Subject: Take-out robot for our catalogue

Hello,

We sell auxiliary equipment to small and mid-sized injection moulding shops. Many of them run three-plate moulds on presses of 100 to 250 t and still take parts out by hand. We want a traversing take-out robot with five servo axes that removes the moulding and its runner in one mould opening. We expect to sell 400 a year. It should be a mid-priced machine that a shop's own fitter can service.

It bolts to the fixed platen, on a flat area of 200 x 300 mm. There are six M16 holes: three at 115 mm pitch across the press, in two rows 166 mm apart. Measured from the middle of these holes along the clamp axis, the part arm must work from 500 to 700 mm and the runner arm from 400 to 600 mm. They must close to 120 mm between centres. The tools reach 500 mm below the mounting face and rise 100 mm clear above it. Parts are set down 1,000 mm to the side of the press's centreline.

The part arm carries 5 kg including our suction tool, which has four M6 screws on 30 x 38 mm and needs turning from upright to face down. The runner arm carries 1 kg by a sprue 5 to 10 mm thick. The arms may spend 2 s in the mould, in a 10 s cycle, round the clock. Parts must land within 0.5 mm each time.

Limits with the arms raised: 1.8 m above the platen, 2.2 m across the press, 1.6 m along it, and 250 kg.

The shop gives 220 V AC, 2.4 kVA, and air at 5 bar. The air around is warm, with oil mist and plastic dust. The press talks Euromap 67. Stop functions must reach PL d, and on a stop neither arm may sink or let go.

Regards,
Product management

# The design

**1. What the brief asks of the structure**

The load that matters is the overhang. I estimate the moving carriage with both arms and payloads at 108 kg. At the drop end it stands about 1.2 m from the foot's middle: 108 x 9.81 x 1.2 = 1.27 kN m. The beam adds about 0.3. The far pair of M16 screws, 265 mm from the foot's edge, then carries 1,600 / 0.265 / 2 = 3 kN each. The overhang along the clamp axis, about 500 N m, adds some 500 / 0.183 / 3 = 0.9 kN. Both are little. Stiffness decides the sections, not strength.

**2. Five axes: one traverse, and two for each arm**

Part and runner leave a three-plate mould through different gaps, so each arm needs its own crosswise and vertical motion. With the shared traverse, that uses all five servos. The wrist needs only two positions and the gripper only open and shut, so both run on air.

**3. Single-stage arms, because the ceiling allows them**

A telescopic arm would save about half of the 800 mm stroke in height. It needs a second rail and belt on each arm, and adds play. A single profile with its jack bolts tops out at 1,593 mm, under the 1.8 m limit, so it wins.

The profile is a 6063 extrusion, 58 x 55 mm, with 3 mm walls and a 9 mm back for the rail's threads. Lowered, it hangs 0.9 m below its lower guide block. A 5 kg load moved sideways at 5 m/s² bends the tube about 0.4 mm. That is the price of a light arm: it must settle before it grips.

**4. Steel below, aluminium above**

- The traverse beam is 200 x 90 x 6 steel tube. The carriage hangs about 480 mm past the head plate and bends that free end 0.04 mm. The same section in aluminium would bend three times as far, and the welded rail strips suit steel.
- The crosswise beam moves, so it is a 6063 extrusion, 81 x 120 mm. With both arms at its far end (about 30 and 25 kg), it sags about 0.11 mm. An 80 mm square tube with 6 mm walls would sag four times as much and has no room for rails 90 mm apart.
- All axes use size 20 profile rails. With both arms at the far end, they and the beam ask about 500 N m / 0.15 m = 3.3 kN of the traverse blocks. The two under the crosswise beam are long blocks rated at 32.7 kN.

**5. Belts for the long axes, one rack for the two that share a beam**

Traverse and vertical axes have open belts, clamped at both ends, HTD 5M and 25 mm wide. The traverse motor rides along its belt; the vertical motors stay on the arm carriages and move the arms with their belts. Two idlers wrap each belt round half of a 32-tooth pulley. A crosswise belt would need clamps, and two idlers on each carriage. One module 2 rack serves both pinions without them, and a shim behind each motor shelf sets 0.06 mm of backlash.

Every motor has a 5:1 planetary reducer.

| Axis | Motor | Needed | Given |
|---|---|---|---|
| Traverse | 750 W | 108 x 8 = 864 N, to brake | 440 N rated, 880 N peak, 1.6 m/s |
| Crosswise | 400 W | 30 x 1.25² / (2 x 0.035) = 670 N, to stop within 35 mm | 300 N rated, 900 N peak, 1.25 m/s |
| Vertical | 400 W, braked | 14 x (9.81 + 12) = 305 N | 245 N rated, 490 N peak, 2 m/s |

The traverse drive limits its torque because the belt's teeth bear 1,100 N. The reducers have heavy output bearings for the belts' pull.

**6. Keeping the arms from falling and colliding**

The vertical brake holds 1.5 x 5 / 0.0255 = 295 N at the belt, against 137 N of loaded arm. If a belt breaks, a buffer and a long-heeled stop are there to catch the arm, which must be tested. They catch it only after a fall of up to 800 mm, which can strike a fitter in the mould. Each carriage therefore needs a spring latch, opened by air, that locks the raised arm; its place, its valve and its strength have to be worked out.

The traverse needs 1.6² / (2 x 8.15) = 0.157 m to stop, so its switch meets a dog 180 mm before each buffer. The crosswise ranges overlap. A gap switch, 20 mm ahead of a buffer between the carriages, backs up the controller. At that buffer the arms are 80 mm apart. From full speed even one arm needs 30 x 1.25² / (2 x 900) = 0.026 m to stop, so the switch alone can't keep it off the buffer. A lower closing speed near the other arm, and the blow that the buffer must take, have to be worked out before release.

On a stop, a safety relay has the drives brake. It removes torque 0.3 s later, while the traverse needs 0.2 s. If torque and brake current went together, the arms would drop until the brakes bite. Each vertical drive is therefore set to close its brake once its arm stands, at most 2 / 12 = 0.17 s after the stop, and to hold the arm until torque goes. That leaves the brake 0.3 - 0.17 = 0.13 s to bite; brakes of this size mostly need less than 0.1 s. Grip and vacuum stay on.

**7. Wrist and gripper**

A 32 x 45 cylinder swings the tool plate through a pair of links. The load, 5 kg at 62 mm from the pivot, asks 3 N m at rest and 6.8 N m at full lift. Upright, the wrist gives 402 N x 21 mm = 8.4 N m. It gives least face down, 402 N x 16.7 mm = 6.7 N m, but there the load hangs under the pivot and its weight asks little. To stay face down it has only the piston's rod side, 345 N x 16.7 mm = 5.8 N m, while a crosswise stop at 22 m/s² asks 5 x 22 x 0.062 = 6.8. With the wrist down, the controller therefore limits the crosswise axis to 1 m/s and 16 m/s²; that asks 5.0 N m and stops it within 1² / (2 x 16) = 0.031 m. A safety stop at full torque would brake with up to 900 / 30 = 30 m/s²; that would ask 5 x 30 x 0.062 = 9.3 N m and swing the tool. With the wrist down, the part arm's crosswise drive is therefore held to 30 x 16 = 480 N, in a safety stop too. With the wrist upright, a full-torque stop of the sinking arm would ask 5 x 490 / 14 x 0.062 = 10.9 N m, more than its 8.4; in a safety stop the part arm's vertical drive is therefore set to keep to the 305 N of its normal ramp, which asks 6.8. Both limits must be tested.

The gripper's 20 mm cylinder spreads two pairs of toggles and puts about 95 N on a thick sprue. Its toothed jaws hook under a thin one.

**8. Leads that follow three motions**

One chain in a side tray feeds the control box. Two arch behind the crosswise beam to a valve box on each carriage, and two hang in a U to the arms. Valves on the carriages keep the air lines to the tools short. Tubes run inside the arm profiles and leave near the foot.

**Making it, at 400 a year**

- Pedestal and traverse beam: cut S235 plate and sawn tube, welded. Foot, pad seats and rail seats are machined after welding, since welding distorts them.
- Carriages, drive plates, belt clamps and the arms' stops: milled 6061-T6. No casting tool has to be paid for, and bores that belong together are cut in one set-up.
- Arm profiles and crosswise beam: extruded, then milled at seats and windows, drilled and tapped. The beam's top and underside are milled true as well.
- Covers, boxes and most brackets: DC01 sheet, cut, folded and mostly powder coated.
- Rack and pinions: C45 with hardened teeth.
- End caps: moulded ABS, 800 a year. Open screw slots let the mould work without slides. This is the one piece that needs its own mould, and I accept that for its rounded form.
- Bought: motors, reducers, rails, belts, chains, cylinders, valves, drives and safety relay.

**Order of assembly and service**

1. Bolt the beam to the pedestal; fit rails against their shoulders, then dogs and tray.
2. Build the traverse carriage with its drive and crosswise beam, run it on, fit the anchors, thread and tighten the belt.
3. Fit crosswise rails and rack; run both arm carriages on from the tip.
4. Fit the drives and shim the pinions.
5. Lower the arms into their blocks; fit stops, belts, wrist and gripper.
6. Fit electrics, valves, chains and tubes; close the covers last.

Belts are tightened by jack screws and locked by two more screws. The vertical drive's cover comes off with two screws. Grease nipples face outward, and a distributor feeds the two front traverse blocks.

**Check against the brief**

One need is missed: the model below still lacks the arm latches, so a fitter in the mould isn't safe from a falling arm. It can't be released without them.

- Mounting: met, six holes for M16 on 166 x 230 mm. Only two of the screws are in the model yet; all six must be fitted.
- Size: met; 1,593 mm high at the top buffer, about 2,000 across the press, about 1,410 along it.
- Mass: about 210 kg by estimate; to be weighed.
- Reach along the clamp axis: met; between the switches the part arm works from about 477 to 765 mm and the runner arm from 377 to 665, each with the other out of its way.
- Arms to 120 mm apart: met; the gap switch acts at about 100, and the buffer at 80.
- Depth: met; tool centre 591 mm below the face, jaw tips 641. Raised, the arms' lowest point is 159 mm above it, before the suction tool is added. That tool stays 100 mm clear only if it hangs no more than 157 + 52 - 100 = 109 mm below its centre.
- Set-down distance: met, about 1,200 mm at the limit switch.
- Payloads of 5 and 1 kg: the arms' drives and brakes suffice on paper; wrist and grip to be tested. The traverse drive isn't shown to suffice: 864 of 880 N leaves 2%, on an estimated mass. The carriage must be weighed, and the ramp lowered if it is heavier.
- Tool face: met, four M6 on 30 x 38 mm, turning 90 degrees.
- Two seconds in the mould: to be tested. Travel of 600 mm both ways takes 2 x (0.6/2 + 2/12) = 0.93 s and leaves 1 s to strip and grip.
- Cycle of 10 s: to be tested; 1,000 mm of traverse takes 1 / 1.6 + 1.6 / 8 = 0.83 s each way.
- Landing within 0.5 mm: to be tested. Crosswise play is about 0.09 mm at the rack; arm sway is the risk, and the time it takes to settle must be worked out and left free in the cycle.
- Supply: 220 V and 2.4 kVA, with 2,350 W of motors that don't all peak together; to be tested. Both cylinders are sized at 5 bar.
- Oil mist and dust: blocks have wipers, bearings are sealed and the fan has a filter, but the control box is open at its vent slots, at the chain's notch and where the belt comes up through the deck. Blowing out, the fan would draw mist and dust in there. It therefore blows in through its filter, so that air only leaves by these openings; dust, mist and the box's heat are to be tested.
- Euromap 67: the controller has the port and the robot a connector for the lead to the press; to be tested.
- PL d: the relay is rated for it; the whole circuit must be validated.
- No sinking or letting go on a stop: brakes sized, valves held, and each brake has 0.13 s to bite before torque goes; whether it does, and any drop left, is to be tested. The level axes have no holding brake and can be pushed once torque is off.
- Service by a shop's fitter, and life round the clock: to be tested.
- Price: not costed.

design.py (build123d, millimetres) builds the pieces and their assembly, and ends with product, the parts list, where each made piece names the folder of its shop programs. Its other words: bodies: what moves as one, the first standing still; joins: how the copies of a body hold; joints: a tree, each at 0 in the pose drawn; stops: copies that meet at the end of a range; loops: pins that close a linkage; couples: gears, screws, belts and cables; cables: drawn only; order: each copy with the way it comes from, and how far; show: about six seconds of the product at work; stands: false if it is held, hung or bolted down; mounted: what a wall, door or bench holds; hosted: borne by the machine named in part_of; slings: cloth or cord fast to two bodies; edge: stands at a table's edge; part_of: the larger machine; yearly: how many are made in a year; spec: the ratings, loads, sizes and flows of such a product; drives: what moves each axis; tools: tool points with their payload. Part 1 of 5:

FILE: design.py
"""Take-out robot for injection presses: five servo axes, a product arm with a wrist and a runner arm with a gripper.

x runs along the press's clamp axis, y along the traverse (the drop end is at -y), z up from the platen.
Pieces of the two arm carriages are drawn about their arm's centre line, with +x outboard.
"""

import math
from collections import defaultdict
from contextlib import contextmanager
from functools import cache

from build123d import *


UP, DOWN, LEFT, RIGHT, FORE, AFT = (Vector(v) for v in ((0, 0, 1), (0, 0, -1), (-1, 0, 0), (1, 0, 0), (0, -1, 0), (0, 1, 0)))
BOTH = (-1, 1)
CUT = Mode.SUBTRACT

# Threads, clearance holes, counterbores, and the holes of self-clinching fasteners
PITCH = {3: 0.5, 4: 0.7, 5: 0.8, 6: 1, 8: 1.25, 12: 1.75, 16: 2}
CLEAR = {3: 3.4, 4: 4.5, 5: 5.5, 6: 6.6, 8: 9, 12: 13.5, 16: 18}
SINK = {4: 8, 5: 9.5, 6: 11}
CLINCH_HOLE, STANDOFF_D, STUD_D, STUD_L = 5.4, 4.2, 4, 10  # M4 nut, M3 standoff, M4 stud
LEAD_IN = 0.5
SKIN, GAUGE = 1.5, 2  # sheet of covers; of trays and shelves. Each is bent round its own thickness
FOLD = 2 * SKIN  # from a cover's outer corner to where its bend begins

# Size 20 profile rails and their blocks, on all five axes
RAIL_W, RAIL_H, RAIL_WAIST, RAIL_PITCH, RAIL_SEAT = 20, 17.5, 14.6, 60, 9
GUIDE_H, GUIDE_W, GUIDE_L, GUIDE_STEEL, GUIDE_GAP = 30, 44, 77.5, 50.5, 4.6
GUIDE_HOLES, LONG_HOLES = ([(a * along, b * 16) for a in BOTH for b in BOTH] for along in (18, 25))
LONG_GUIDE = 14.7  # a heavy-load block is so much longer
GUIDE_THREAD, GUIDE_GRIP = 6, 6.5  # depth of a block's threads, and the plate under the heads of its screws
SEAT_DEPTH, SEAT_W, SEAT_RUN_OUT, SEAT_R = 1, 22, 3.5, 3.2  # a rail's seat, milled into an extrusion; one wall is its shoulder

# Open HTD 5M belts, their clamps and idlers
BELT_W, BELT_PITCH, BELT_TOOTH, BELT_LAND, BELT_BACK = 25, 5, 2.06, 0.57, 1.17  # land and back are measured from the pitch line
TOOTH_R, PULLEY_TEETH, Z_RISE, Y_RISE = 1.47, 32, 108, 98  # the pulleys' axes over the clamps' seats; each loop takes a whole number of teeth
CLAMP_L, CLAMP_W, CLAMP_H, CLAMP_TEETH, CLAMP_PLATE = 52, 55, 18, 9, 4
GROOVES, GROOVE_L, GROOVE_W, GROOVE_DEPTH = [k * BELT_PITCH for k in range(-5, 6)], BELT_W - 0.5, 3, 2.2
CLAMP_SCREWS = [(a * 16, b * 19) for a in BOTH for b in BOTH]
BELT_NIP, CHANNEL_W = 1.5, 28  # the channel under a clamp's plate squeezes the belt's back by 14%
JACK_SPAN, JACK_H = 10, 8  # the two screws that pull a clamp
HOLD_SPAN, HOLD_TRAVEL, HOLD_SLOT = 21, 4, 6  # the two screws, in slots, that lock it to its seat once the belt is taut
BELT_LINE = CLAMP_H + BELT_LAND  # pitch line over the clamp's seat
IDLER_D, IDLER_W, IDLER_MID = 40, 30, 21.5
IDLER_R = IDLER_D / 2 + BELT_BACK - 0.15  # to the pitch line; the taut belt presses its back onto the roller
IDLER_FOOT = IDLER_MID - IDLER_W / 2
PULLEY_R = PULLEY_TEETH * BELT_PITCH / (2 * math.pi)
BEARING_BORE, BEARING_RING, BEARING_D, BEARING_W = 12, 17.1, 28, 8  # 6001-2RS
BEARING_SEAT = BEARING_D - 0.02  # N7, for a turning outer ring
AXLE_COLLAR, AXLE_FLANGE, AXLE_SPIGOT, AXLE_BORE, SPACER_BORE = 16, (22, 4), 3, 8.5, 12.2

# Servo motors and 5:1 planetary reducers by frame; lengths run from the reducer's flange
RATIO = 5
FRAME = {
    60: dict(circle=70, screw=5, flange=8, pilot=50, pilot_h=5, shaft=16, shoulder=6, tip=35, key=(5, 25), key_depth=3, reducer=75, motor=95, spindle=14),
    80: dict(circle=90, screw=6, flange=10, pilot=70, pilot_h=3, shaft=19, shoulder=4, tip=43, key=(6, 32), key_depth=3.5, reducer=85, motor=105, spindle=19),
}
BRAKE_L, ENCODER_L, SOCKET_H, MOTOR_FLANGE, MOTOR_PILOT, SUN_Z = 35, 30, 8, 8, 2.5, -30

# Buffers, switches and air fittings
BUFFER_D, BUFFER_L, BUFFER_STUD = 20, 20, 18
STOP_POST_L, STOP_NOTCH = 47, 34  # the crosswise stop, and the notch for its buffer in a saddle's edge
SWITCH_L, SWITCH_W, SWITCH_GAP, DOG_STUD, DOG_AF = 28, 17, 2.5, 8, 7
ELBOW_H, ELBOW_REACH, COUPLING_UP, COUPLING_DOWN, TUBE = 10, 17, 20, 16, 6

# Pedestal
FOOT_W, FOOT_L, FOOT_T = 200, 300, 14  # its sole is faced after welding
FOOT_HOLES = [(a * 83, y) for a in BOTH for y in (-115, 0, 115)]  # M16 into the platen
BOLT_SLEEVE, BOLT_DEPTH = 15, 18  # the bolts' tips stand on z = 0, and the foot so far above
PEDESTAL_W, CHEEK_T, WEB_T, WEB_BACK = 120, 8, 6, 5
WAIST, KNEE_Z, KNEE_R, GUSSET_ANGLE, GUSSET_END, HEEL_END = 125, 100, 50, 15, -690, 200
HEAD_Z, HEAD_T, HEAD_W, HEAD_Y = 273, 12, 184, (-720, 220)
PAD_W, PAD_T, PAD_X, PAD_SEAT, PAD_PLAY = 25, 17, 76, 2, 2  # the pads stand in seats that are milled after welding
PAD_SCREWS = (-680, -400, -120, 180)

# Traverse beam
BEAM_W, BEAM_H, BEAM_WALL, BEAM_R = 200, 90, 6, 10
BEAM_Z = HEAD_Z + HEAD_T - PAD_SEAT + PAD_T
BEAM_TOP, BEAM_MID = BEAM_Z + BEAM_H, BEAM_Z + BEAM_H / 2
TRACK_Y, TRACK_L, TRACK_X = -490, 1860, 75  # middle and length of the rails, and half their gauge
BEAM_L = TRACK_L + 40
STRIP_W, STRIP_T, STRIP_SHOULDER = 30, 10, 3
TRACK_Z = BEAM_TOP + STRIP_T
CAP_WALL, CAP_TOP, CAP_LAP, CAP_CHIN, CAP_SLANT, CAP_CROWN, CAP_EDGE, CAP_DRAFT, CAP_PLAY = 3, 58, 19, 49, 19, 45, 8, 1, 0.8
CAP_HALF = BEAM_W / 2 + CAP_WALL + CAP_PLAY
CAP_SCREW, CAP_LAND, CAP_LAND_DRAFT = 9, 16, 0.6  # the screws from the rim, and the lands under them
CAP_LABEL, CAP_GATE = (118, 35, -10, 1.2), (6, 4)  # recess: width, height, middle, depth; gate pip: diameter, height over the middle
ANCHOR_W, ANCHOR_T, ANCHOR_H, LUG_W, LUG_H, BUFFER_H = 60, 30, 30, 22, 60, 51
ANCHOR_SCREWS = [(a * 22.5, y) for a in BOTH for y in (7.5, 22.5)]
ANCHOR_SINK, ANCHOR_JACK_SINK = 12, 26
ANCHOR_TOE, ANCHOR_TOE_T, ANCHOR_TOE_SCREWS = 55, 14, [(a * 22, 45) for a in BOTH]  # M8; a blow of 20 kN on the lug asks 10 kN of each
Z_CLAMPS = 1680  # middle to middle, a whole number of teeth
TRAY_X, TRAY_W, TRAY_H, TRAY_Z, TRAY_Y = 195, 106, 19, 290, (-1420, -600)
TRAY_BRACKETS, TRAY_SCREWS = (-1390, -1060, -760), (-25, 25)
BRACKET_T, BRACKET_W, BRACKET_SCREWS = 5, 40, (325, 365)
INLET_Y, INLET_Z, INLET_T, INLET_X, INLET_SCREWS = -480, 325, 4, (134, 169, 209), (322, 350)
INLET_THREADS = (24, 24, 32)  # mains, pendant, press
FRAME_EARTHS = [(BEAM_W / 2, INLET_Y - 24, z) for z in (345, 368)]
REGULATOR_Y, REGULATOR_Z, REGULATOR_SCREWS = -150, 345, [(-28, 16), (28, 16)]

# Traverse carriage and control box
DECK_Z, DECK_T, DECK_X, DECK_Y = TRACK_Z + GUIDE_H, 24, (-116.5, 160), (-298.5, 32)
DECK_TOP = DECK_Z + DECK_T
DECK_FRONT, DECK_REAR = ([(a * TRACK_X, y) for a in BOTH] for y in (-250, -10))  # the rear blocks carry the crosswise beam, and are the long kind
Z_DRIVE_Y, Z_DRIVE_Z, Z_DRIVE_T, Z_DRIVE_FEET = -145, BEAM_TOP + Z_RISE, 16, 80
Z_SWITCH, Z_SWITCH_WAY = (-48, -100), (-76, -128)
OILER, OILER_AT, OILER_SCREWS, OILER_PORTS, OILER_WAY_Y = (20, 40, 20), (131, -255), (-10, 10), (-5.5, 5.5), -212  # feeds the front blocks
POSTS, POST_AF = [(-104, -165), (112, -280)], 13
FLOOR_SCREWS, FLOOR_WALL_SCREWS = [(152, y) for y in (-275, -215, -70)], (-250, -20)
BOX_X, BOX_Y, BOX_SKIRT, BOX_STEP, BOX_TOP, BOX_R = (-118, 268), (-300, 34), 436, 96, 820, 50
BOX_SILL, BOX_RIM, LID_SEAM = DECK_TOP + GAUGE, 765, 749
BOX_NOTCH = (128, 240, 502)
Z_STROKE = (TRACK_Y - TRACK_L / 2 + ANCHOR_T + BUFFER_L - BOX_Y[0], TRACK_Y + TRACK_L / 2 - ANCHOR_T - BUFFER_L - DECK_Y[1])  # from buffer to buffer
# The traverse switch comes onto a dog 180 before each buffer, and from there the drive enforces its braking ramp (880 N stop 108 kg from 1.6 m/s in 157);
# where it leaves the dog, 20 before the buffer, is the limit
Z_DOG_ZONE, Z_DOG_H, Z_DOG_FOOT, Z_DOG_SCREWS = (180, 20), 37, 18.5, [(-10.5, a * 60) for a in BOTH]
Z_DOGS = [(Z_SWITCH[0] + SWITCH_L / 2 + SWITCH_GAP, Z_SWITCH[1] + stroke - end * sum(Z_DOG_ZONE) / 2) for end, stroke in zip(BOTH, Z_STROKE)]
LID_SCREWS, LID_SCREW_Z = (-52, 198), 755
SKIRT_SCREWS, SKIRT_SIDE_SCREWS, SKIRT_SCREW_Z = (-34, 60), (-200, -90), 441
REAR_SCREWS, BACK_SCREW, RETURN_SCREWS = [(BOX_X[0] + 10, z) for z in (590, 730)], (BOX_Y[1] - 20, 495), [(BOX_Y[1] - 20, z) for z in (600, 730)]
VENT_START, VENT_RISE, VENT_PITCH, VENT_COUNT, VENT_SHARED, VENT_W = (-89, 560), 21.5, 15, 13, 3, 3
STOP_BUTTON, FAN_AT, FAN_HOLES = (224, 704), (-212, 676), 105
SHELF_X, SHELF_Y, SHELF_TOP, SHELF_SCREWS = (BOX_X[0] + SKIN, BOX_X[1] - 2 * SKIN), (-294, 26), 797, [(-80, -20), (60, -20)]
SHELF_LIP, SHELF_RETURN = 16, 28  # the wall that carries the drives has a lip on top, and a return screwed to each side of the box
SHELF_WINDOWS, WINDOW_R = {"Wide edge trim": ((186, -44), (128, 112)), "Narrow edge trim": ((202, -228), (68, 46))}, 10  # cable ways
EARTH_BAR, EARTH_BAR_AT, EARTH_WAYS = (90, 10, 12), (205, -117), [10 * k - 25 for k in range(6)]
SHELL_EARTH, BACK_EARTH, LID_EARTH = (BOX_X[1], -120, 660), (238, BOX_Y[1] + SKIN, 515), (245, -40, BOX_TOP)  # flush studs
BOOK_Z, BOOK_H = 710, 160  # drives, controller and supply hang side by side
BOOKS = {"Servo drive 400": (40, 135, (-88, -43, 2, 47)), "Servo drive 750": (50, 150, (98,)), "Controller": (45, 135, (152,)), "Power supply": (40, 115, (205,)), "Safety relay": (32, 100, (243,))}
DEVICES = {"Breaker": ((80, 36, 70), (140, -235), AFT), "Contactor": ((75, 45, 80), (78, -235), AFT), "Mains filter": ((75, 50, 35), (195, -155), RIGHT), "Braking resistor": ((140, 36, 20), (30, -152), RIGHT)}
BOARD, BOARD_AT, BOARD_LIFT = (150, 100, 1.6), (-30, -232), 10
BOARD_HOLES = [(a * (BOARD[0] / 2 - 5), b * (BOARD[1] / 2 - 5)) for a in (-1, 0, 1) for b in BOTH]
PLUGS = {"supply": (57, -42), "controller": (27, -42), "drives": (-14, -42), "safety": (-34, -42), "fan": (-54, -42), "traverse": (-56, 42), "product": (-24, 42), "runner": (34, 42)}  # no two alike
AIR_TEE, TEE_H, EAR_T = (215, -14), 62, 3

# Crosswise beam
CROSS_X, CROSS_Y, CROSS_Z, CROSS_H = (-1075, 100), (-51, 30), 446, 120
CROSS_TOP, CROSS_MID = CROSS_Z + CROSS_H, CROSS_Z + CROSS_H / 2
CROSS_WALL, CROSS_LAND = 6, 12  # the back, and the other three walls
CROSS_SEAT_Y = CROSS_Y[0] + SEAT_DEPTH
CROSS_RAIL_X, CROSS_RAIL_L, CROSS_RAIL_Z = -570, 900, (CROSS_MID - 45, CROSS_MID + 45)
CROSS_SCREWS = [(x, y) for x in (-105, -20, 35) for y in (-28, 12)]
CROSS_WINDOW = (-319, 44, 31, 46)  # its lower left corner, width, lean and height
CROSS_BUFFERS, CROSS_SPARES = (-976, -166), [(x, 0) for x in (-960, -216, -206, -196, -186, -146)] + [(-181, 21), (-166, 21)]
CROSS_PORTS, PORT_Z, PORT_D, ROOT_PORT_D, LANE = (-620, -440), 516, 36, 44, 8  # cable ways in back and root, and the cables' pitch
ROOT_T, ROOT_FOOT, ROOT_SCREWS, ROOT_FEET = 12, 50, (-30, 10), 135
ROOT_SECTION = [(0, 0), (ROOT_FOOT, 0), (ROOT_FOOT, ROOT_T), (ROOT_T, ROOT_T, 3), (ROOT_T, CROSS_H), (0, CROSS_H)]
NOSE_X, NOSE_CHIN, NOSE_SLANT, NOSE_R, NOSE_SCREWS = -1052, -1098, 20, 25, [(-1063, CROSS_MID + a * 33) for a in BOTH]
RAIL_STOP_X, RAIL_STOP_SCREWS = -1036, (-7.5, 7.5)
MODULE, PINION_TEETH, BACKLASH, PRESSURE_ANGLE = 2, 20, 0.03, 20  # the backlash comes off pinion and rack each
RACK_X, RACK_TEETH, RACK_H, RACK_W, RACK_LINE = -606, 122, 16, 20, -22
RACK_SCREWS, RACK_SCREW_Y = [k * 120 for k in range(-3, 4)], -10.5
PINION_Y, PINION_FACE, PINION_HUB = RACK_LINE + MODULE * PINION_TEETH / 2, (27, 43), 30
GUTTER_X, GUTTER_Z, GUTTER_W, GUTTER_SCREWS = (-1050, -122), 494, 72, [(x, 472) for x in (-1000, -720, -440, -160)]

# Arm carriages
PRODUCT_X, RUNNER_X = -648, -472
SADDLE_T, SADDLE_X, SADDLE_Z, SADDLE_CORNER = 15, (-30, 164.5), (436, 702), 30
ARM_CLOSING = RUNNER_X - PRODUCT_X + 2 * SADDLE_X[0] - BUFFER_L  # travel of the arms toward each other
SADDLE_BACK = CROSS_SEAT_Y - GUIDE_H
SADDLE_FACE = SADDLE_BACK - SADDLE_T
SADDLE_GUIDES, LIFT_GUIDES = [(x, z) for x in (15, 105) for z in CROSS_RAIL_Z], (CROSS_MID, 660)
X_DRIVE_X, X_DRIVE_Z, X_SHELF_T, X_SHELF_W, X_SHELF_SCREWS, SHIM_T = 28, 612, 12, 72, (-22, 0, 22), 0.5
Y_DRIVE_Z, Y_BLOCK_T, Y_BLOCK_WALL, Y_BLOCK_SINK, Y_WINDOW = 625, 35, 8, 22, 64
Y_BLOCK_SCREWS = [(x, a * z) for x, z in ((-65, 15), (23, 54)) for a in BOTH]
LIFT_BUFFER_X, GAP_BUFFER_Z = 6, 590
X_SWITCH, Y_SWITCH, GAP_SWITCH, SWITCH_HOLES = (65, 502), (47.5, 452), (-22, CROSS_MID), [(-6, a * 5.25) for a in BOTH]
X_DOG_GAP, SADDLE_WAY = 1.5, (100, 494)  # a crosswise dog is narrower than its switch's face, so it passes closer than a flag
X_DOG_Z = X_SWITCH[1] + SWITCH_L / 2 + X_DOG_GAP + DOG_AF / 2
X_DOG_ZONE = 35  # so far before its outer stop a carriage's switch meets its dog, which gives home; from there the drive enforces its braking ramp
FLAG_W, FLAG_X, FLAG_SCREWS, FLAG_GAP = 14, (8, -28, -70), (-16, 0), 3  # heel, joggle and tip of the gap switch's target
COVER_Y, COVER_X, COVER_Z, COVER_SCREWS = -184, (34, SADDLE_X[1] + SKIN), (432, 701), (482, 668)
GILL_X, GILL_Z, GILL_RISE, GILL_PITCH, GILL_COUNT = 75, 602, 30, 20, 6
VALVE_X, VALVE_Y, VALVE_TOP, VALVE_FEET, VALVE_LID_SCREW = (64, 169), (-99, 100), 760, (80, 150), (-40, 752.5)
ISLAND, ISLAND_AT, ISLAND_EARS, ISLAND_PORTS = (96, 84, 44), (117, -10), 48, [(x, z) for x in (31, 42) for z in (14.5, 25.5, 36.5)]
STRUT_W, STRUT_H, STRUT_END, STRUT_SCREWS = 20, 30, 45, (679, 694)  # carries the valve box
VALVE_NOTCH, NOTCH_R = ((80, 68), (52, 36)), 5  # for the vertical motor's leads
HORN_Y, HORN_Z, HORN_W, HORN_SLANT = -250, (598, 759), 38, 29  # the carriage's chain bracket
HORN_SCREWS, HORN_WINDOW, HORN_WINDOW_R = [(x, z) for x in (107, 127) for z in (714, 748)], ((151, 730), (24, 36)), 3
HORN_LAP, HORN_LAP_SCREWS = -52, [(y, z) for y in (-86, -62) for z in (716, 744)]  # its web runs on along the valve box's side
PIERCING, PIERCING_PITCH = (20, 8), 25.5

# Arms
ARM_W, ARM_D, ARM_Z, ARM_WALL, ARM_LAND, ARM_BOSS = 58, 55, (347, 1525), 3, 9, 11
ARM_SEAT_Y = SADDLE_FACE - GUIDE_H
Y_DRIVE_X = ARM_W / 2 + Y_RISE
ARM_BACK = ARM_SEAT_Y + SEAT_DEPTH
ARM_Y = ARM_BACK - ARM_D / 2
ARM_SCREWS = [(a * 23.5, b * 22) for a in BOTH for b in BOTH]
ARM_RAIL_Z, ARM_RAIL_L = 920, 1080
ARM_WINDOWS, ARM_SPARES = ((356, 420, 22), (1095, 1155, 26)), (1104, 1164, 1224)
# The stops that meet the carriage's buffers: heights of their faces, then lengths from those faces; four M6 hold each
ARM_STOPS, STOP_W, STOP_L, STOP_T, STOP_SINK, STOP_SCREWS = (364, 1470), 30, 46, 16, 15, (-7, 7)
STOP_TOE, STOP_TOE_T, STOP_ROWS = 15, 11, (-STOP_T / 2, 7)
DROP_HEEL, DROP_ROWS = 48, (STOP_T / 2, 40)
UP_FLAG_Z, UP_FLAG_REACH, UP_FLAG_SCREWS = (391, 405, 481), 26, (420, 466)  # keeps the vertical switch made over the top 80 of the stroke
END_T, SOLE_L = 12, 84
Y_CLAMP_Z, Y_CLAMPS = ARM_Z[0] + CLAMP_L / 2, 1110
SHIELD_Z, SHIELD_SCREWS = (1079, 1262), (1135, 1195)  # the arm's chain bracket
TOOL_X, TOOL_Z = 6, ARM_Z[0] - END_T  # wrist and gripper hang here

# Wrist
WRIST_HEAD_T, WRIST_W, WRIST_GAP, WRIST_CHEEK = 14, 50, 44, 8
WRIST_TOP = TOOL_Z - WRIST_HEAD_T
WRIST_SCREWS = [(TOOL_X + a * 15, b * 36) for a in BOTH for b in BOTH]
WRIST_CHEEK_SCREWS = (TOOL_X - 8, TOOL_X + 8)
PIVOT, CRANK, ROD_X, ROD_PIN_Z = (22, 157), (-22, -18), 2, 174  # the crank pin is measured from the pivot
FLIP_FACE, FLIP_HEEL, FLIP_LEG, FLIP_BOSS, FLIP_LUG = (14, 22), (-28, -38), (25, -29), 11, 12
FLIP_STOP_Y, FLIP_STOPS, FLIP_STOP_GAP, STOP_HEAD = (WRIST_GAP + WRIST_CHEEK) / 2, (18, -22), 6, 2.8  # stop bolts in face and heel; their heads meet the cheeks' edges
TOOL_HOLES = [(a * 15, z) for a in BOTH for z in (18, -20)]  # M6 for the suction tool
LINK_L, LINK_T = math.hypot(ROD_X - PIVOT[0] - CRANK[0], ROD_PIN_Z - PIVOT[1] - CRANK[1]), 4
LINK_EYE, BUSH_SEAT, LINK_BUSH_SEAT, SHAFT_SEAT, SHAFT_THREAD, CLIP_GROOVE = 6.03, 12, 8, 8, 12, (5, 0.8)  # eyes and seats are reamed
BUSH_PRESS, LINK_BUSH_L = 0.04, 10
RAM_BORE, RAM_ROD, RAM_E, RAM_L, RAM_HOLES, RAM_PORTS, RAM_COVERS = 32, 12, 43.5, 79, 17, (6, 73), (10, 14)  # compact cylinder 32 x 45
RAM_STROKE, RAM_SPARE, RAM_THREAD = 45, 2.5, 14  # the stop bolts are met before the piston bottoms
ROD_HEAD, ROD_NUT, ROD_THREAD = 19, 3, 11
ROD_END = ROD_PIN_Z + ROD_HEAD + ROD_NUT
LEDGE_Z, LEDGE_SCREW_Z, COUPLINGS = 253, 276, [(x, y) for x in (0, 22) for y in (-46, -68)]

# Runner gripper
NECK_Z, NECK_W, NECK_D, NECK_POCKET, NECK_SCREWS, NECK_BOLTS = 282, 24, 32, 7, (-18.5, 18.5), (-6, 6)
NECK_WING, NECK_HAUNCH, NECK_RELIEF = 6, 30, 10
BARREL_W, BARREL_D, BARREL_Z, BARREL_STEP, BARREL_PORTS = 26, 36, 199, 215, (264, 228)
JAW_CHEEK, JAW_CHEEK_SCREWS = 3, [(a * 10, 207) for a in BOTH]
JAW_PIVOT, JAW_TAIL, YOKE_PIN, YOKE_TOP, JAW_TIP, JAW_OPEN = (10, 146), (21, 172), (5.5, 178), 188, 107, 14  # fully open, the toggles are 2.6 of stroke short of dead centre
JAW_EYE, JAW_PIN_SEAT, TOGGLE_EYE, TOGGLE_PIN_SEAT = 5.03, 4.03, 4.03, 3.97  # reamed
JAW_PLAY, JAW_FACE, JAW_HOOK = 0.1, 18, 7
SERRATIONS = [(JAW_PLAY + 0.9 + z * math.tan(math.radians(JAW_HOOK)), JAW_TIP + z) for z in (1.4 + 2.2 * k for k in range(8))]  # roots of the sharp teeth
TOGGLE_L = math.hypot(JAW_TAIL[0] - YOKE_PIN[0], JAW_TAIL[1] - YOKE_PIN[1])

# Cable chains: each starts at its fixed end; a number is a straight, a pair a radius and an angle
CHAIN_H, CHAIN_WALL, CHAIN_PITCH, CHAIN_END = 32, 1.6, 33, 30
Z_CHAIN_Y, Z_CHAIN_LOOP, Z_CHAIN_END, Z_CHAIN_W = -660, -900, -262, 75
Z_CHAIN = (Z_CHAIN_Y - Z_CHAIN_LOOP, ((BOX_SILL - TRAY_Z - GAUGE) / 2, 180), Z_CHAIN_END - Z_CHAIN_LOOP)
X_CHAIN_Y, X_CHAIN_END, X_CHAIN_LOW, X_CHAIN_W, SAG_R, SAG = 70, 137, 194, 52, 400, 20
X_CHAIN_R = (SADDLE_Z[1] + SKIN - GUTTER_Z - SAG_R * (1 - math.cos(math.radians(SAG)))) / (1 + math.cos(math.radians(SAG)))
X_CHAINS = {hand: (X_CHAIN_LOW, (X_CHAIN_R, 180 - SAG), (SAG_R, SAG), top) for hand, top in ((-1, 99), (1, 55))}
Y_CHAIN_Y, Y_CHAIN_R, Y_CHAIN_Z = -215, 83, (700, 533, 1105)
Y_CHAIN_X = -ARM_W / 2 + CHAIN_H / 2 + 2 * Y_CHAIN_R
Y_CHAIN = (Y_CHAIN_Z[0] - Y_CHAIN_Z[1], (Y_CHAIN_R, 180), Y_CHAIN_Z[2] - Y_CHAIN_Z[1])
CHAIN_SCREWS = {Z_CHAIN_W: (-20, 20), X_CHAIN_W: (-18, 18)}

# Ties on the tubes at the arms' feet: x, the distance before the arm, z, and the tubes' lean toward the other arm
GRIPPER_TIES = ((-19, 24, 382, 35), (-36, 24, 341, 12))
TOOL_TIES = ((1, 29.5, 368, -5), (8, 29.5, 331, -8))
# The wrist's tubes bow round the arm's corner and lean back along its side, so that the other arm passes them
WRIST_BOW, WRIST_TIES = (-18, 20, 372, 35), ((-37, -20, 354, 90), (-38, -94, 320, 20), (-46, -100, 289, 0))
WRIST_ELBOW_RISE, WRIST_LOOP = (-35, -10), (-32, -72, 291, -90)  # both elbows point back, and the upper one's tube comes to it round a loop
TIE_W, TIE_T, PAIR_DEEP, SLEEVE_L = 3.6, 1, 8, 20


# ---------------------------------------------------------------- features


def spot(point, way=UP, along=None):
    """A place whose z axis points that way."""
    return Location(Plane(origin=point, z_dir=way, x_dir=along))


def side(x):
    return Plane.YZ.offset(x)


def front(y):
    return Plane.XZ.offset(-y)


def level(z):
    return Plane.XY.offset(z)


def tangents(before, corner, after, radius):
    """Start, middle and end of the arc that rounds a corner."""
    a, b = (before - corner).normalized(), (after - corner).normalized()
    half = math.radians(a.get_angle(b)) / 2
    reach = radius / math.tan(half)
    return corner + a * reach, corner + (a + b).normalized() * (radius / math.sin(half) - radius), corner + b * reach


def outline(*corners, mode=Mode.ADD):
    """A closed sketch through (x, y) and (x, y, radius)."""
    points = [Vector(c[0], c[1]) for c in corners]
    arcs = [tangents(points[k - 1], p, points[(k + 1) % len(points)], c[2]) if len(c) > 2 else (p,) for k, (p, c) in enumerate(zip(points, corners))]
    edges = []
    for arc, following in zip(arcs, arcs[1:] + arcs[:1]):
        if len(arc) > 1:
            edges.append(Edge.make_three_point_arc(*arc))
        if (arc[-1] - following[0]).length > 1e-6:
            edges.append(Edge.make_line(arc[-1], following[0]))
    add(Face(Wire(edges)), mode=mode)


def window(x0, x1, y0, y1, radius=0, mode=Mode.ADD):
    outline(*[(x, y, radius) if radius else (x, y) for x, y in ((x0, y0), (x1, y0), (x1, y1), (x0, y1))], mode=mode)


def slots(ends, width, mode=CUT):
    """Slots between the centres of their ends."""
    for a, b in ends:
        run = Vector(b) - Vector(a)
        with Locations(Vector(a) + run / 2):
            SlotCenterToCenter(run.length, width, rotation=math.degrees(math.atan2(run.Y, run.X)), mode=mode)


def circles(centres, d, mode=CUT):
    with Locations(*centres):
        Circle(d / 2, mode=mode)


def folded(t, *path):
    """The section of a folded sheet, from its middle line and the inside radius at each bend."""
    points = [Vector(p[0], p[1]) for p in path]
    ways = [(b - a).normalized() for a, b in zip(points, points[1:])]
    faces = {}
    for hand in BOTH:
        faces[hand] = []
        for k, p in enumerate(points):
            a, b = ways[max(k - 1, 0)], ways[min(k, len(ways) - 1)]
            q = p + Vector(-a.Y - b.Y, a.X + b.X) * (hand * t / 2 / (1 + a.dot(b)))
            faces[hand].append((q.X, q.Y, *(r + t * (hand * a.cross(b).Z < 0) for r in path[k][2:])))
    outline(*faces[1], *faces[-1][::-1])


def flange(a, b, inward, up, height=0, t=SKIN):
    """A square bend along the outer corner from a to b, with a wall of that height or none; the base lies toward inward."""
    plane, fold = Plane(origin=a, x_dir=inward, z_dir=Vector(inward).cross(Vector(up))), 2 * t
    height = max(height, fold)
    with BuildSketch(plane) as section:
        outline((fold, 0), (0, 0, fold), (0, height), (t, height), (t, t, t), (fold, t))
    run = Vector(b) - Vector(a)
    extrude(section.sketch, amount=run.length, dir=run.normalized())


def block(x0, x1, y0, y1, z0, z1, mode=Mode.ADD):
    with Locations(((x0 + x1) / 2, (y0 + y1) / 2, (z0 + z1) / 2)):
        Box(abs(x1 - x0), abs(y1 - y0), abs(z1 - z0), mode=mode)


def studs(points, way, d, length, mode=Mode.ADD):
    """Cylinders that stand on the points."""
    with Locations(*[spot(p, way) for p in points]):
        Cylinder(d / 2, length, align=(Align.CENTER, Align.CENTER, Align.MIN), mode=mode)


def barrel(d, z0, z1, mode=Mode.ADD):
    studs([(0, 0, z0)], UP, d, z1 - z0, mode)


def drill(points, face, d, depth):
    """Holes into a face that looks that way."""
    studs(points, -face, d, depth, CUT)


def seat(points, face, d, depth):
    """Fitted bores with a lead-in."""
    drill(points, face, d, depth)
    with Locations(*[spot(p, -face) for p in points]):
        Cone(d / 2 + LEAD_IN, d / 2, LEAD_IN, align=(Align.CENTER, Align.CENTER, Align.MIN), mode=CUT)


def tap(points, face, m, depth):
    """Blind threads, drilled three pitches deeper."""
    core, drilled = round(m - PITCH[m] + 0.01, 1), depth + 3 * PITCH[m]
    drill(points, face, m, depth)
    drill(points, face, core, drilled)
    with Locations(*[spot(Vector(p) - face * drilled, -face) for p in points]):
        Cone(core / 2, 0, core / 2 / math.tan(math.radians(59)), align=(Align.CENTER, Align.CENTER, Align.MIN), mode=CUT)


def counterbore(points, face, m, depth, through):
    drill(points, face, CLEAR[m], through)
    drill(points, face, SINK[m], depth)


def turned(*profile):
    """A revolve about z of (radius, z) corners."""
    with BuildSketch(Plane.XZ) as section:
        outline(*profile)
    revolve(section.sketch, Axis.Z)


def hexagon(af, z0, z1, mode=Mode.ADD):
    with BuildSketch(level(z0)) as section:
        RegularPolygon(af / 2, 6, major_radius=False)
    extrude(section.sketch, amount=z1 - z0, mode=mode)


def handed(hand):
    """The product carriage is the runner carriage's mirror image."""
    if hand < 0:
        mirror(about=Plane.YZ, mode=Mode.REPLACE)


def rail_holes(length):
    count = length // RAIL_PITCH
    return [(k - (count - 1) / 2) * RAIL_PITCH for k in range(count)]


def rail_seat(place, length):
    """The seat under a rail that lies along the place's x, against its -y wall."""
    with BuildSketch(Plane(place)) as section:
        window(-length / 2 - SEAT_RUN_OUT, length / 2 + SEAT_RUN_OUT, -RAIL_W / 2, SEAT_W - RAIL_W / 2, SEAT_R)
    extrude(section.sketch, amount=SEAT_DEPTH, mode=CUT)


def hold_slots(width, mode=CUT):
    slots([((-HOLD_TRAVEL, a * HOLD_SPAN), (HOLD_TRAVEL, a * HOLD_SPAN)) for a in BOTH], width, mode)


def flange_holes(frame):
    half = FRAME[frame]["circle"] / 2 * math.sqrt(0.5)
    return [(a * half, b * half) for a in BOTH for b in BOTH]


def slope(degrees):
    return math.tan(math.radians(degrees))


def track(moves, s):
    """Point and heading at the length s along a chain or belt; past the end, the end."""
    point, heading = Vector(0, 0), Vector(1, 0)
    for move in moves:
        run = min(s, track_length([move]))
        if isinstance(move, tuple):
            radius = math.copysign(*move)
            arm, angle = heading.rotate(Axis.Z, -90) * radius, math.degrees(run / radius)
            point, heading = point - arm + arm.rotate(Axis.Z, angle), heading.rotate(Axis.Z, angle)
        else:
            point += heading * run
        s -= run
    return point, heading


def track_length(moves):
    return sum(m[0] * math.radians(abs(m[1])) if isinstance(m, tuple) else m for m in moves)


def x_chain_start(hand):
    """The x of a crosswise chain's fixed end."""
    return arm_x(hand) + hand * (X_CHAIN_END - track(X_CHAINS[hand], math.inf)[0].X)


def arm_x(hand):
    return RUNNER_X if hand > 0 else PRODUCT_X


def switch_holes(place):
    return [(place * Location(h)).position for h in SWITCH_HOLES]


# ---------------------------------------------------------------- pedestal and traverse beam


@cache
def make_foot_plate():
    with BuildPart() as foot:
        with BuildSketch():
            RectangleRounded(FOOT_W, FOOT_L, 5)
            circles(FOOT_HOLES, CLEAR[16])
        extrude(amount=FOOT_T)
    return foot.part


@cache
def make_pedestal_cheek():
    nose = KNEE_Z + (-WAIST - GUSSET_END) * slope(GUSSET_ANGLE)
    with BuildPart() as cheek:
        with BuildSketch(side(0)):
            outline((-WAIST, FOOT_T), (WAIST, FOOT_T), (WAIST, 150, 80), (HEEL_END, nose), (HEEL_END, HEAD_Z), (GUSSET_END, HEAD_Z), (GUSSET_END, nose), (-WAIST, KNEE_Z, KNEE_R))
        extrude(amount=CHEEK_T / 2, both=True)
    return cheek.part


@cache
def make_front_web():
    """Follows the cheeks' front edge, set back for the fillet welds."""
    inset = WEB_BACK + WEB_T / 2
    y, knee = inset - WAIST, KNEE_Z + inset * slope(45 - GUSSET_ANGLE / 2)
    end = GUSSET_END + 2 * WEB_BACK
    with BuildPart() as web:
        with BuildSketch(side(0)):
            folded(WEB_T, (y, FOOT_T), (y, knee, KNEE_R + WEB_BACK), (end, knee + (y - end) * slope(GUSSET_ANGLE)))
        extrude(amount=PEDESTAL_W / 2 - CHEEK_T, both=True)
    return web.part


@cache
def make_rear_web():
    with BuildPart() as web:
        with BuildSketch(Plane.XZ):
            window(CHEEK_T - PEDESTAL_W / 2, PEDESTAL_W / 2 - CHEEK_T, 0, HEAD_Z - FOOT_T)
        extrude(amount=WEB_T)
    return web.part


@cache
def make_head_plate():
    with BuildPart() as plate:
        with BuildSketch():
            window(-HEAD_W / 2, HEAD_W / 2, *HEAD_Y, 8)
            circles([(a * PAD_X, y) for a in BOTH for y in PAD_SCREWS], CLEAR[12])
        extrude(amount=HEAD_T)
        for a in BOTH:
            block(a * (PAD_X - PAD_W / 2 - PAD_PLAY), a * HEAD_W / 2, *HEAD_Y, HEAD_T - PAD_SEAT, HEAD_T, CUT)
    return plate.part


@cache
def make_beam_pad():
    with BuildPart() as pad:
        block(-PAD_W / 2, PAD_W / 2, *HEAD_Y, 0, PAD_T)
        drill([(0, y, 0) for y in PAD_SCREWS], DOWN, 12, PAD_T)
    return pad.part


@cache
def make_traverse_beam():
    wall = BEAM_W / 2
    with BuildPart() as beam:
        with BuildSketch(front(TRACK_Y)):
            with Locations((0, BEAM_MID)):
                RectangleRounded(BEAM_W, BEAM_H, BEAM_R)
                RectangleRounded(BEAM_W - 2 * BEAM_WALL, BEAM_H - 2 * BEAM_WALL, BEAM_R - BEAM_WALL, mode=CUT)
        extrude(amount=BEAM_L / 2, both=True)
        drill([(x, TRACK_Y + end * (TRACK_L / 2 - y), BEAM_TOP) for end in BOTH for x, y in ANCHOR_SCREWS], UP, 6, BEAM_WALL)
        drill([(x, TRACK_Y + end * (TRACK_L / 2 - y), BEAM_TOP) for end in BOTH for x, y in ANCHOR_TOE_SCREWS], UP, 8, BEAM_WALL)
        drill([(a * HOLD_SPAN, TRACK_Y + end * Z_CLAMPS / 2, BEAM_TOP) for end in BOTH for a in BOTH], UP, 5, BEAM_WALL)
        drill([(x + a, y + b, BEAM_TOP) for x, y in Z_DOGS for a, b in Z_DOG_SCREWS], UP, 4, BEAM_WALL)
        drill(FRAME_EARTHS, RIGHT, 4, BEAM_WALL)
        for a in BOTH:
            drill([(a * wall, TRACK_Y + end * (BEAM_L / 2 - CAP_LAP + CAP_SCREW), BEAM_MID) for end in BOTH], RIGHT * a, 4, BEAM_WALL)
        drill([(wall, y, z) for y in TRAY_BRACKETS for z in BRACKET_SCREWS], RIGHT, 6, BEAM_WALL)
        drill([(wall, INLET_Y + 22, z) for z in INLET_SCREWS] + [(wall, REGULATOR_Y + y, REGULATOR_Z + z) for y, z in REGULATOR_SCREWS], RIGHT, 5, BEAM_WALL)
    return beam.part


@cache
def make_rail_strip():
    """The seat and its shoulder are milled after welding, both strips in one set-up."""
    with BuildPart() as strip:
        block(-STRIP_W / 2, STRIP_W / 2, -TRACK_L / 2, TRACK_L / 2, 0, STRIP_T + STRIP_SHOULDER)
        block(-RAIL_W / 2, STRIP_W / 2, -TRACK_L / 2, TRACK_L / 2, STRIP_T, STRIP_T + STRIP_SHOULDER, CUT)
        drill([(0, y, STRIP_T) for y in rail_holes(TRACK_L)], UP, 5, STRIP_T)
    return strip.part


@cache
def make_traverse_dog():
    """The switch passes its face at x = 0; the slots set it along the beam."""
    half, t = (Z_DOG_ZONE[0] - Z_DOG_ZONE[1]) / 2, GAUGE / 2
    with BuildPart() as dog:
        with BuildSketch(front(0)):
            folded(GAUGE, (-Z_DOG_FOOT, t), (t, t, GAUGE), (t, Z_DOG_H))
        extrude(amount=half, both=True)
        with BuildSketch():
            slots([((x, y - 5), (x, y + 5)) for x, y in Z_DOG_SCREWS], CLEAR[4], Mode.ADD)
        extrude(amount=GAUGE, mode=CUT)
    return dog.part


@cache
def cap_body(inset):
    """The end cap's outer form, or the room in it. Its rim lies on y = 0."""
    low, high, half = -BEAM_H / 2 - CAP_WALL - CAP_PLAY + inset, CAP_TOP - inset, CAP_HALF - inset
    draft, lean = slope(CAP_DRAFT), slope(CAP_SLANT)
    chin = CAP_CHIN - inset / math.cos(math.radians(CAP_SLANT)) + inset * lean
    brow = chin + (high - low) * lean
    with BuildPart() as body:
        with BuildSketch(side(0)):
            outline((0, low), (0, high), (-brow, high - brow * draft, CAP_CROWN - inset), (-chin, low + chin * draft, CAP_EDGE + 2 - inset))
        extrude(amount=half, both=True)
        with BuildSketch():
            outline((-half, 0), (half, 0), (half - brow * draft, -brow), (brow * draft - half, -brow))
        extrude(amount=BEAM_H, both=True, mode=Mode.INTERSECT)
        fillet([e for e in body.edges() if abs(e.center().X) > half - 2 and e.center().Y < -1], CAP_EDGE - inset)
    return body.part


def cap_recessed(inset):
    """With the label's recess, which the wall follows."""
    wide, high, middle, deep = CAP_LABEL
    with BuildPart() as recess:
        with BuildSketch(front(-CAP_CHIN + 10)):
            with Locations((0, middle)):
                RectangleRounded(wide + 2 * inset, high + 2 * inset, 3 + inset)
        extrude(amount=50)
        add(Pos(0, deep, 0) * cap_body(inset), mode=CUT)
    return cap_body(inset) - recess.part


@cache
def cap_outside():
    """With the pip that the sprue leaves."""
    with BuildPart() as form:
        add(cap_recessed(0))
        studs([(0, cap_body(0).bounding_box().min.Y, CAP_GATE[1])], AFT, CAP_GATE[0], CAP_WALL)
    return form.part


def cap_lands():
    """Under the screws the wall is thicker, and has less draft, so that it lies on the beam."""
    rim, deep = BEAM_W / 2 + CAP_LAP * slope(CAP_LAND_DRAFT), 2 * CAP_CHIN
    with BuildPart() as lands:
        with BuildSketch():
            for a in BOTH:
                outline(*[(a * x, y) for x, y in ((rim, 0), (rim - deep * slope(CAP_LAND_DRAFT), -deep), (CAP_HALF, -deep), (CAP_HALF, 0))][::a])
        extrude(amount=CAP_LAND / 2, both=True)
    return lands.part


@cache
def make_end_cap():
    with BuildPart() as cap:
        add(cap_outside())
        add(cap_recessed(CAP_WALL) - cap_lands(), mode=CUT)
        with BuildSketch(side(0)):  # open screw slots, which need no slide
            outline((1, -2.7), (1, 2.7), (-CAP_SCREW - 2.3, 2.25, 2.2), (-CAP_SCREW - 2.3, -2.25, 2.2))
        extrude(amount=BEAM_W, both=True, mode=CUT)
    return cap.part


@cache
def make_belt_anchor():
    """Pulls the traverse belt's clamp and carries the end buffer; its toe keeps a blow from tipping it."""
    w, lug = ANCHOR_W / 2, LUG_W / 2
    with BuildPart() as anchor:
        with BuildSketch(front(ANCHOR_T)):
            outline((-w, 0), (w, 0), (w, ANCHOR_H), (lug, ANCHOR_H, 3.2), (lug, LUG_H, lug), (-lug, LUG_H, lug), (-lug, ANCHOR_H, 3.2), (-w, ANCHOR_H))  # round inside corners
            window(-15, 15, ANCHOR_TOE_T, 22, 3.2, CUT)
        extrude(amount=ANCHOR_T)
        block(-w, w, ANCHOR_T, ANCHOR_TOE, 0, ANCHOR_TOE_T)
        drill([(x, y, ANCHOR_TOE_T) for x, y in ANCHOR_TOE_SCREWS], UP, CLEAR[8], ANCHOR_TOE_T)
        drill([(0, 0, BUFFER_H)], FORE, 6, ANCHOR_T)
        counterbore([(a * JACK_SPAN, 0, JACK_H) for a in BOTH], FORE, 5, ANCHOR_JACK_SINK, ANCHOR_TOE)
        counterbore([(x, y, ANCHOR_H) for x, y in ANCHOR_SCREWS], UP, 6, ANCHOR_SINK, ANCHOR_H)
    return anchor.part


@cache
def make_belt_clamp():
    """Grooved for nine teeth of HTD 5M belt, which runs along x; two screws pull it toward +x."""
    top = CLAMP_H + BELT_NIP
    with BuildPart() as clamp:
        block(-CLAMP_L / 2, CLAMP_L / 2, -CLAMP_W / 2, CLAMP_W / 2, 0, top)
        block(-CLAMP_L / 2, CLAMP_L / 2, -CHANNEL_W / 2, CHANNEL_W / 2, CLAMP_H, top, CUT)
        with BuildSketch(level(CLAMP_H)):
            slots([((x, -GROOVE_L / 2), (x, GROOVE_L / 2)) for x in GROOVES], GROOVE_W, Mode.ADD)
        extrude(amount=-GROOVE_DEPTH, mode=CUT)
        with BuildSketch():
            hold_slots(HOLD_SLOT, Mode.ADD)
        extrude(amount=top, mode=CUT)
        tap([(x, y, top) for x, y in CLAMP_SCREWS], UP, 4, 14)
        tap([(CLAMP_L / 2, a * JACK_SPAN, JACK_H) for a in BOTH], RIGHT, 5, 16)
    return clamp.part


@cache
def make_clamp_plate():
    with BuildPart() as plate:
        with BuildSketch():
            RectangleRounded(CLAMP_L, CLAMP_W, 2)
            circles(CLAMP_SCREWS, CLEAR[4])
            hold_slots(CLEAR[5])
        extrude(amount=CLAMP_PLATE)
    return plate.part


TRAY_NUTS = [(x, Z_CHAIN_Y - CHAIN_END / 2) for x in CHAIN_SCREWS[Z_CHAIN_W]]


@cache
def make_chain_tray():
    w, t = (TRAY_W - GAUGE) / 2, GAUGE / 2
    with BuildPart() as tray:
        with BuildSketch(front(TRAY_Y[1])):
            folded(GAUGE, (-w, TRAY_H), (-w, t, GAUGE), (w, t, GAUGE), (w, TRAY_H))
        extrude(amount=TRAY_Y[1] - TRAY_Y[0])
        with BuildSketch(side(0)):
            outline((TRAY_Y[0], 0), (TRAY_Y[1], 0), (TRAY_Y[1], TRAY_H, 6), (TRAY_Y[0], TRAY_H, 6))
        extrude(amount=TRAY_W, both=True, mode=Mode.INTERSECT)
        drill([(x, y, GAUGE) for x in TRAY_SCREWS for y in TRAY_BRACKETS], UP, CLEAR[5], GAUGE)
        drill([(*p, GAUGE) for p in TRAY_NUTS], UP, CLINCH_HOLE, GAUGE)
    return tray.part


@cache
def make_tray_bracket():
    x, z = (BEAM_W + BRACKET_T) / 2, TRAY_Z - BRACKET_T / 2
    with BuildPart() as bracket:
        with BuildSketch(front(0)):
            folded(BRACKET_T, (x, BRACKET_SCREWS[1] + 12), (x, z, BRACKET_T + 1), (TRAY_X + 40, z))
        extrude(amount=BRACKET_W / 2, both=True)
        drill([(BEAM_W / 2, 0, z) for z in BRACKET_SCREWS], LEFT, CLEAR[6], BRACKET_T)
        drill([(TRAY_X + x, 0, TRAY_Z) for x in TRAY_SCREWS], UP, 5, BRACKET_T)
    return bracket.part


@cache
def make_inlet_plate():
    x, y = (BEAM_W + INLET_T) / 2, INLET_Y - INLET_T / 2
    with BuildPart() as plate:
        with BuildSketch(level(INLET_Z - 25)):
            folded(INLET_T, (x, INLET_Y + 36), (x, y, INLET_T), (INLET_X[-1] + 27, y))
        extrude(amount=63)
        for x, m in zip(INLET_X, INLET_THREADS):
            drill([(x, INLET_Y, INLET_Z)], AFT, m + 0.3, INLET_T)
        drill([(BEAM_W / 2, INLET_Y + 22, z) for z in INLET_SCREWS], LEFT, CLEAR[5], INLET_T)
    return plate.part


# ---------------------------------------------------------------- drives


@cache
def make_idler():
    """A plain roller on two 6001 bearings, for the belt's back."""
    r, bore, web, c = IDLER_D / 2, BEARING_SEAT / 2, BEARING_D / 2 - 2, LEAD_IN
    with BuildPart() as idler:
        turned((bore + c, 0), (r - c, 0), (r, c), (r, IDLER_W - c), (r - c, IDLER_W), (bore + c, IDLER_W), (bore, IDLER_W - c), (bore, IDLER_W - BEARING_W),
               (web, IDLER_W - BEARING_W), (web, BEARING_W), (bore, BEARING_W), (bore, c))
    return idler.part

@cache
def make_idler_axle():
    """A screw through it clamps the bearings' inner rings against its collar; the flange spreads the belt's pull on the aluminium."""
    r, collar, top, c = BEARING_BORE / 2, AXLE_COLLAR / 2, IDLER_FOOT + IDLER_W - 0.5, LEAD_IN
    spigot, foot, rim, step = r - 0.01, LEAD_IN - AXLE_SPIGOT, AXLE_FLANGE[0] / 2, AXLE_FLANGE[1]
    with BuildPart() as axle:
        turned((AXLE_BORE / 2, foot), (spigot - c, foot), (spigot, foot + c), (spigot, 0), (rim, 0), (rim, step), (collar, step), (collar, IDLER_FOOT),
               (r, IDLER_FOOT), (r, top - c), (r - c, top), (AXLE_BORE / 2, top))
    return axle.part


@cache
def make_idler_spacer():
    with BuildPart() as spacer:
        barrel(AXLE_COLLAR, 0, IDLER_W - 2 * BEARING_W)
        barrel(SPACER_BORE, 0, IDLER_W, CUT)
    return spacer.part


def keyway_reach(frame):
    f = FRAME[frame]
    return f["shaft"] / 2 + f["key"][0] - f["key_depth"] + 0.3


def hub_bore(frame, end):
    """Bore, DIN 6885 keyway and washer recess of a wheel on a reducer's shaft."""
    f = FRAME[frame]
    seat([(0, 0, f["shoulder"])], DOWN, f["shaft"], end)
    drill([(0, 0, end)], UP, f["shaft"] + 8, end - f["tip"] - 1)
    block(0, keyway_reach(frame), -f["key"][0] / 2, f["key"][0] / 2, f["shoulder"], f["tip"] + 1, CUT)


@cache
def make_pinion():
    """Involute teeth; z runs from the reducer's flange."""
    r, angle = MODULE * PINION_TEETH / 2, math.radians(PRESSURE_ANGLE)
    base, tip, root = r * math.cos(angle), r + MODULE, r - 1.25 * MODULE
    half = (math.pi * MODULE / 2 - BACKLASH) / (2 * r) + math.tan(angle) - angle

    def flank(radius, hand, turn):
        roll = math.acos(min(base / radius, 1))
        return Vector(radius, 0).rotate(Axis.Z, turn + hand * math.degrees(half - math.tan(roll) + roll))

    step = 360 / PINION_TEETH
    with BuildPart() as pinion:
        with BuildSketch(level(PINION_FACE[0])):
            with BuildLine():
                for turn in (k * step for k in range(PINION_TEETH)):
                    for hand in BOTH:
                        Line(flank(root, hand, turn), flank(base, hand, turn))
                        Spline(*[flank(base + (tip - base) * (k / 5) ** 1.5, hand, turn) for k in range(6)])
                    ThreePointArc(flank(tip, -1, turn), flank(tip, 0, turn), flank(tip, 1, turn))
                    ThreePointArc(flank(root, 1, turn), flank(root, 0, turn + step / 2), flank(root, -1, turn + step))
            make_face()
        extrude(amount=PINION_FACE[1] - PINION_FACE[0])
        barrel(PINION_HUB, FRAME[60]["shoulder"], PINION_FACE[0])
        hub_bore(60, PINION_FACE[1])
    return pinion.part


@cache
def make_rack():
    """Its pitch line is the x axis; a tooth stands at x = 0."""
    pitch, lean = math.pi * MODULE, slope(PRESSURE_ANGLE)
    gap, length = pitch / 4 + BACKLASH / 2, RACK_TEETH * pitch
    with BuildPart() as rack:
        with BuildSketch():
            flanks = ((-1, MODULE), (-1, -1.25 * MODULE), (1, -1.25 * MODULE), (1, MODULE))
            teeth = [((k + 0.5) * pitch + hand * (gap + y * lean), y) for k in range(-RACK_TEETH // 2, RACK_TEETH // 2) for hand, y in flanks]
            outline((-length / 2, MODULE - RACK_W), (-length / 2, MODULE), *teeth, (length / 2, MODULE), (length / 2, MODULE - RACK_W))
        extrude(amount=RACK_H)
        counterbore([(x, RACK_SCREW_Y, RACK_H) for x in RACK_SCREWS], UP, 5, 5.5, RACK_H)
    return rack.part


Z_IDLERS = [(a * (PULLEY_R + IDLER_R), BEAM_TOP + BELT_LINE + IDLER_R - Z_DRIVE_Z) for a in BOTH]
Y_IDLERS = [(ARM_W / 2 + BELT_LINE + IDLER_R - Y_DRIVE_X, a * (PULLEY_R + IDLER_R)) for a in BOTH]


@cache
def make_traverse_drive_plate():
    """Stands on the deck, about the reducer's axis; its tongue holds the idlers down at the belt."""
    sole, toe, w, tongue, top = DECK_TOP - Z_DRIVE_Z, Z_IDLERS[0][1] - 12, Z_DRIVE_FEET + 10, 58, 44
    with BuildPart() as plate:
        with BuildSketch(side(0)):
            half = [(tongue, toe, 8), (tongue, sole, 5.5), (w, sole), (w, sole + 26, 8), (top, top, 8)]
            outline(*half, *[(-c[0], *c[1:]) for c in half[::-1]])
        extrude(amount=Z_DRIVE_T)
        seat([(Z_DRIVE_T, 0, 0)], RIGHT, FRAME[80]["pilot"], Z_DRIVE_T)  # 80 frame: pilot 70 H7, M6 on a 90 circle
        drill([(0, y, z) for y, z in flange_holes(80)], LEFT, CLEAR[6], Z_DRIVE_T)
        seat([(0, y, z) for y, z in Z_IDLERS], LEFT, BEARING_BORE, AXLE_SPIGOT)
        drill([(0, y, z) for y, z in Z_IDLERS], LEFT, 8, Z_DRIVE_T)
        tap([(Z_DRIVE_T / 2, a * Z_DRIVE_FEET, sole) for a in BOTH], DOWN, 8, 18)
    return plate.part


@cache
def make_lift_drive_block():
    """Carries the vertical drive out to its belt; turned over, it serves the other hand."""
    with BuildPart() as body:
        with BuildSketch(front(Y_BLOCK_T)):
            window(-75, 37, -66, 66, 6)
        extrude(amount=Y_BLOCK_T)
        with BuildSketch(front(Y_BLOCK_T)):
            RectangleRounded(Y_WINDOW, Y_WINDOW, 6.5)
        extrude(amount=Y_BLOCK_T - Y_BLOCK_WALL, mode=CUT)
        seat([(0, Y_BLOCK_WALL, 0)], AFT, FRAME[60]["pilot"], Y_BLOCK_WALL)  # 60 frame: pilot 50 H7, M5 on a 70 circle
        drill([(x, 0, z) for x, z in flange_holes(60)], FORE, CLEAR[5], Y_BLOCK_WALL)
        seat([(x, 0, z) for x, z in Y_IDLERS], FORE, BEARING_BORE, AXLE_SPIGOT)
        tap([(x, 0, z) for x, z in Y_IDLERS], FORE, 8, 20)
        counterbore([(x, 0, z) for x, z in Y_BLOCK_SCREWS], FORE, 6, Y_BLOCK_SINK, Y_BLOCK_T)
    return body.part


@cache
def make_motor_shelf():
    """Holds the crosswise drive upright over the rack."""
    root, w = SADDLE_BACK + SHIM_T - PINION_Y, X_SHELF_W / 2
    with BuildPart() as shelf:
        with BuildSketch():
            outline((-w, root), (w, root), (w, w, 10), (-w, w, 10))
            circles(flange_holes(60), CLEAR[5])
        extrude(amount=-X_SHELF_T)
        seat([(0, 0, 0)], UP, FRAME[60]["pilot"], X_SHELF_T)
        tap([(x, root, -X_SHELF_T / 2) for x in X_SHELF_SCREWS], FORE, 6, 14)
    return shelf.part


@cache
def make_mesh_shim():
    """Lies behind the motor shelf; its thickness is picked on assembly, to leave 0.06 of backlash at the rack."""
    with BuildPart() as shim:
        with BuildSketch():
            Rectangle(X_SHELF_W, X_SHELF_T)
            circles([(x, 0) for x in X_SHELF_SCREWS], CLEAR[6])
        extrude(amount=SHIM_T)
    return shim.part


# ---------------------------------------------------------------- traverse carriage and control box

Z_SWITCH_PLACE = spot((*Z_SWITCH, DECK_Z), DOWN, RIGHT)
Z_DRIVE_SCREWS = [(IDLER_MID + Z_DRIVE_T / 2, Z_DRIVE_Y + a * Z_DRIVE_FEET) for a in BOTH]
TEE_SCREWS = [(AIR_TEE[0] + 8, AIR_TEE[1] + a * 22) for a in BOTH]
OILER_FEET, OILER_WAYS = [(OILER_AT[0], OILER_AT[1] + y) for y in OILER_SCREWS], [(OILER_AT[0] + x, OILER_WAY_Y) for x in OILER_PORTS]
FLOOR_NUTS = [(TRAY_X + x, Z_CHAIN_END - CHAIN_END / 2) for x in CHAIN_SCREWS[Z_CHAIN_W]] + TEE_SCREWS


@cache
def make_deck():
    """The traverse carriage; the shoulder of its rebate squares the crosswise beam."""
    with BuildPart() as deck:
        with BuildSketch(level(DECK_Z)):
            window(*DECK_X, *DECK_Y, 4)
            window(-28, 42, Z_DRIVE_Y - 70, Z_DRIVE_Y + 70, 8, CUT)
        extrude(amount=DECK_T)
        block(*DECK_X, CROSS_Y[0], DECK_Y[1], CROSS_Z, DECK_TOP, CUT)
        for guides, holes in ((DECK_FRONT, GUIDE_HOLES), (DECK_REAR, LONG_HOLES)):
            counterbore([(x + b, y + a, DECK_TOP) for x, y in guides for a, b in holes], UP, 5, DECK_T - GUIDE_GRIP, DECK_T)
        drill([(*p, DECK_TOP) for p in [*CROSS_SCREWS, *Z_DRIVE_SCREWS, *OILER_WAYS, Z_SWITCH_WAY]], UP, CLEAR[8], DECK_T)
        drill([(ROOT_FEET, y, DECK_TOP) for y in ROOT_SCREWS], UP, 8, DECK_T)
        drill([(*p, DECK_TOP) for p in POSTS], UP, CLEAR[6], DECK_T)
        tap([(*p, DECK_TOP) for p in FLOOR_SCREWS + OILER_FEET], UP, 5, 12)
        tap(switch_holes(Z_SWITCH_PLACE), DOWN, 3, 10)
        tap([(x, DECK_Y[0], SKIRT_SCREW_Z) for x in SKIRT_SCREWS], FORE, 4, 10)
        tap([(DECK_X[0], y, SKIRT_SCREW_Z) for y in SKIRT_SIDE_SCREWS], LEFT, 4, 10)
    return deck.part
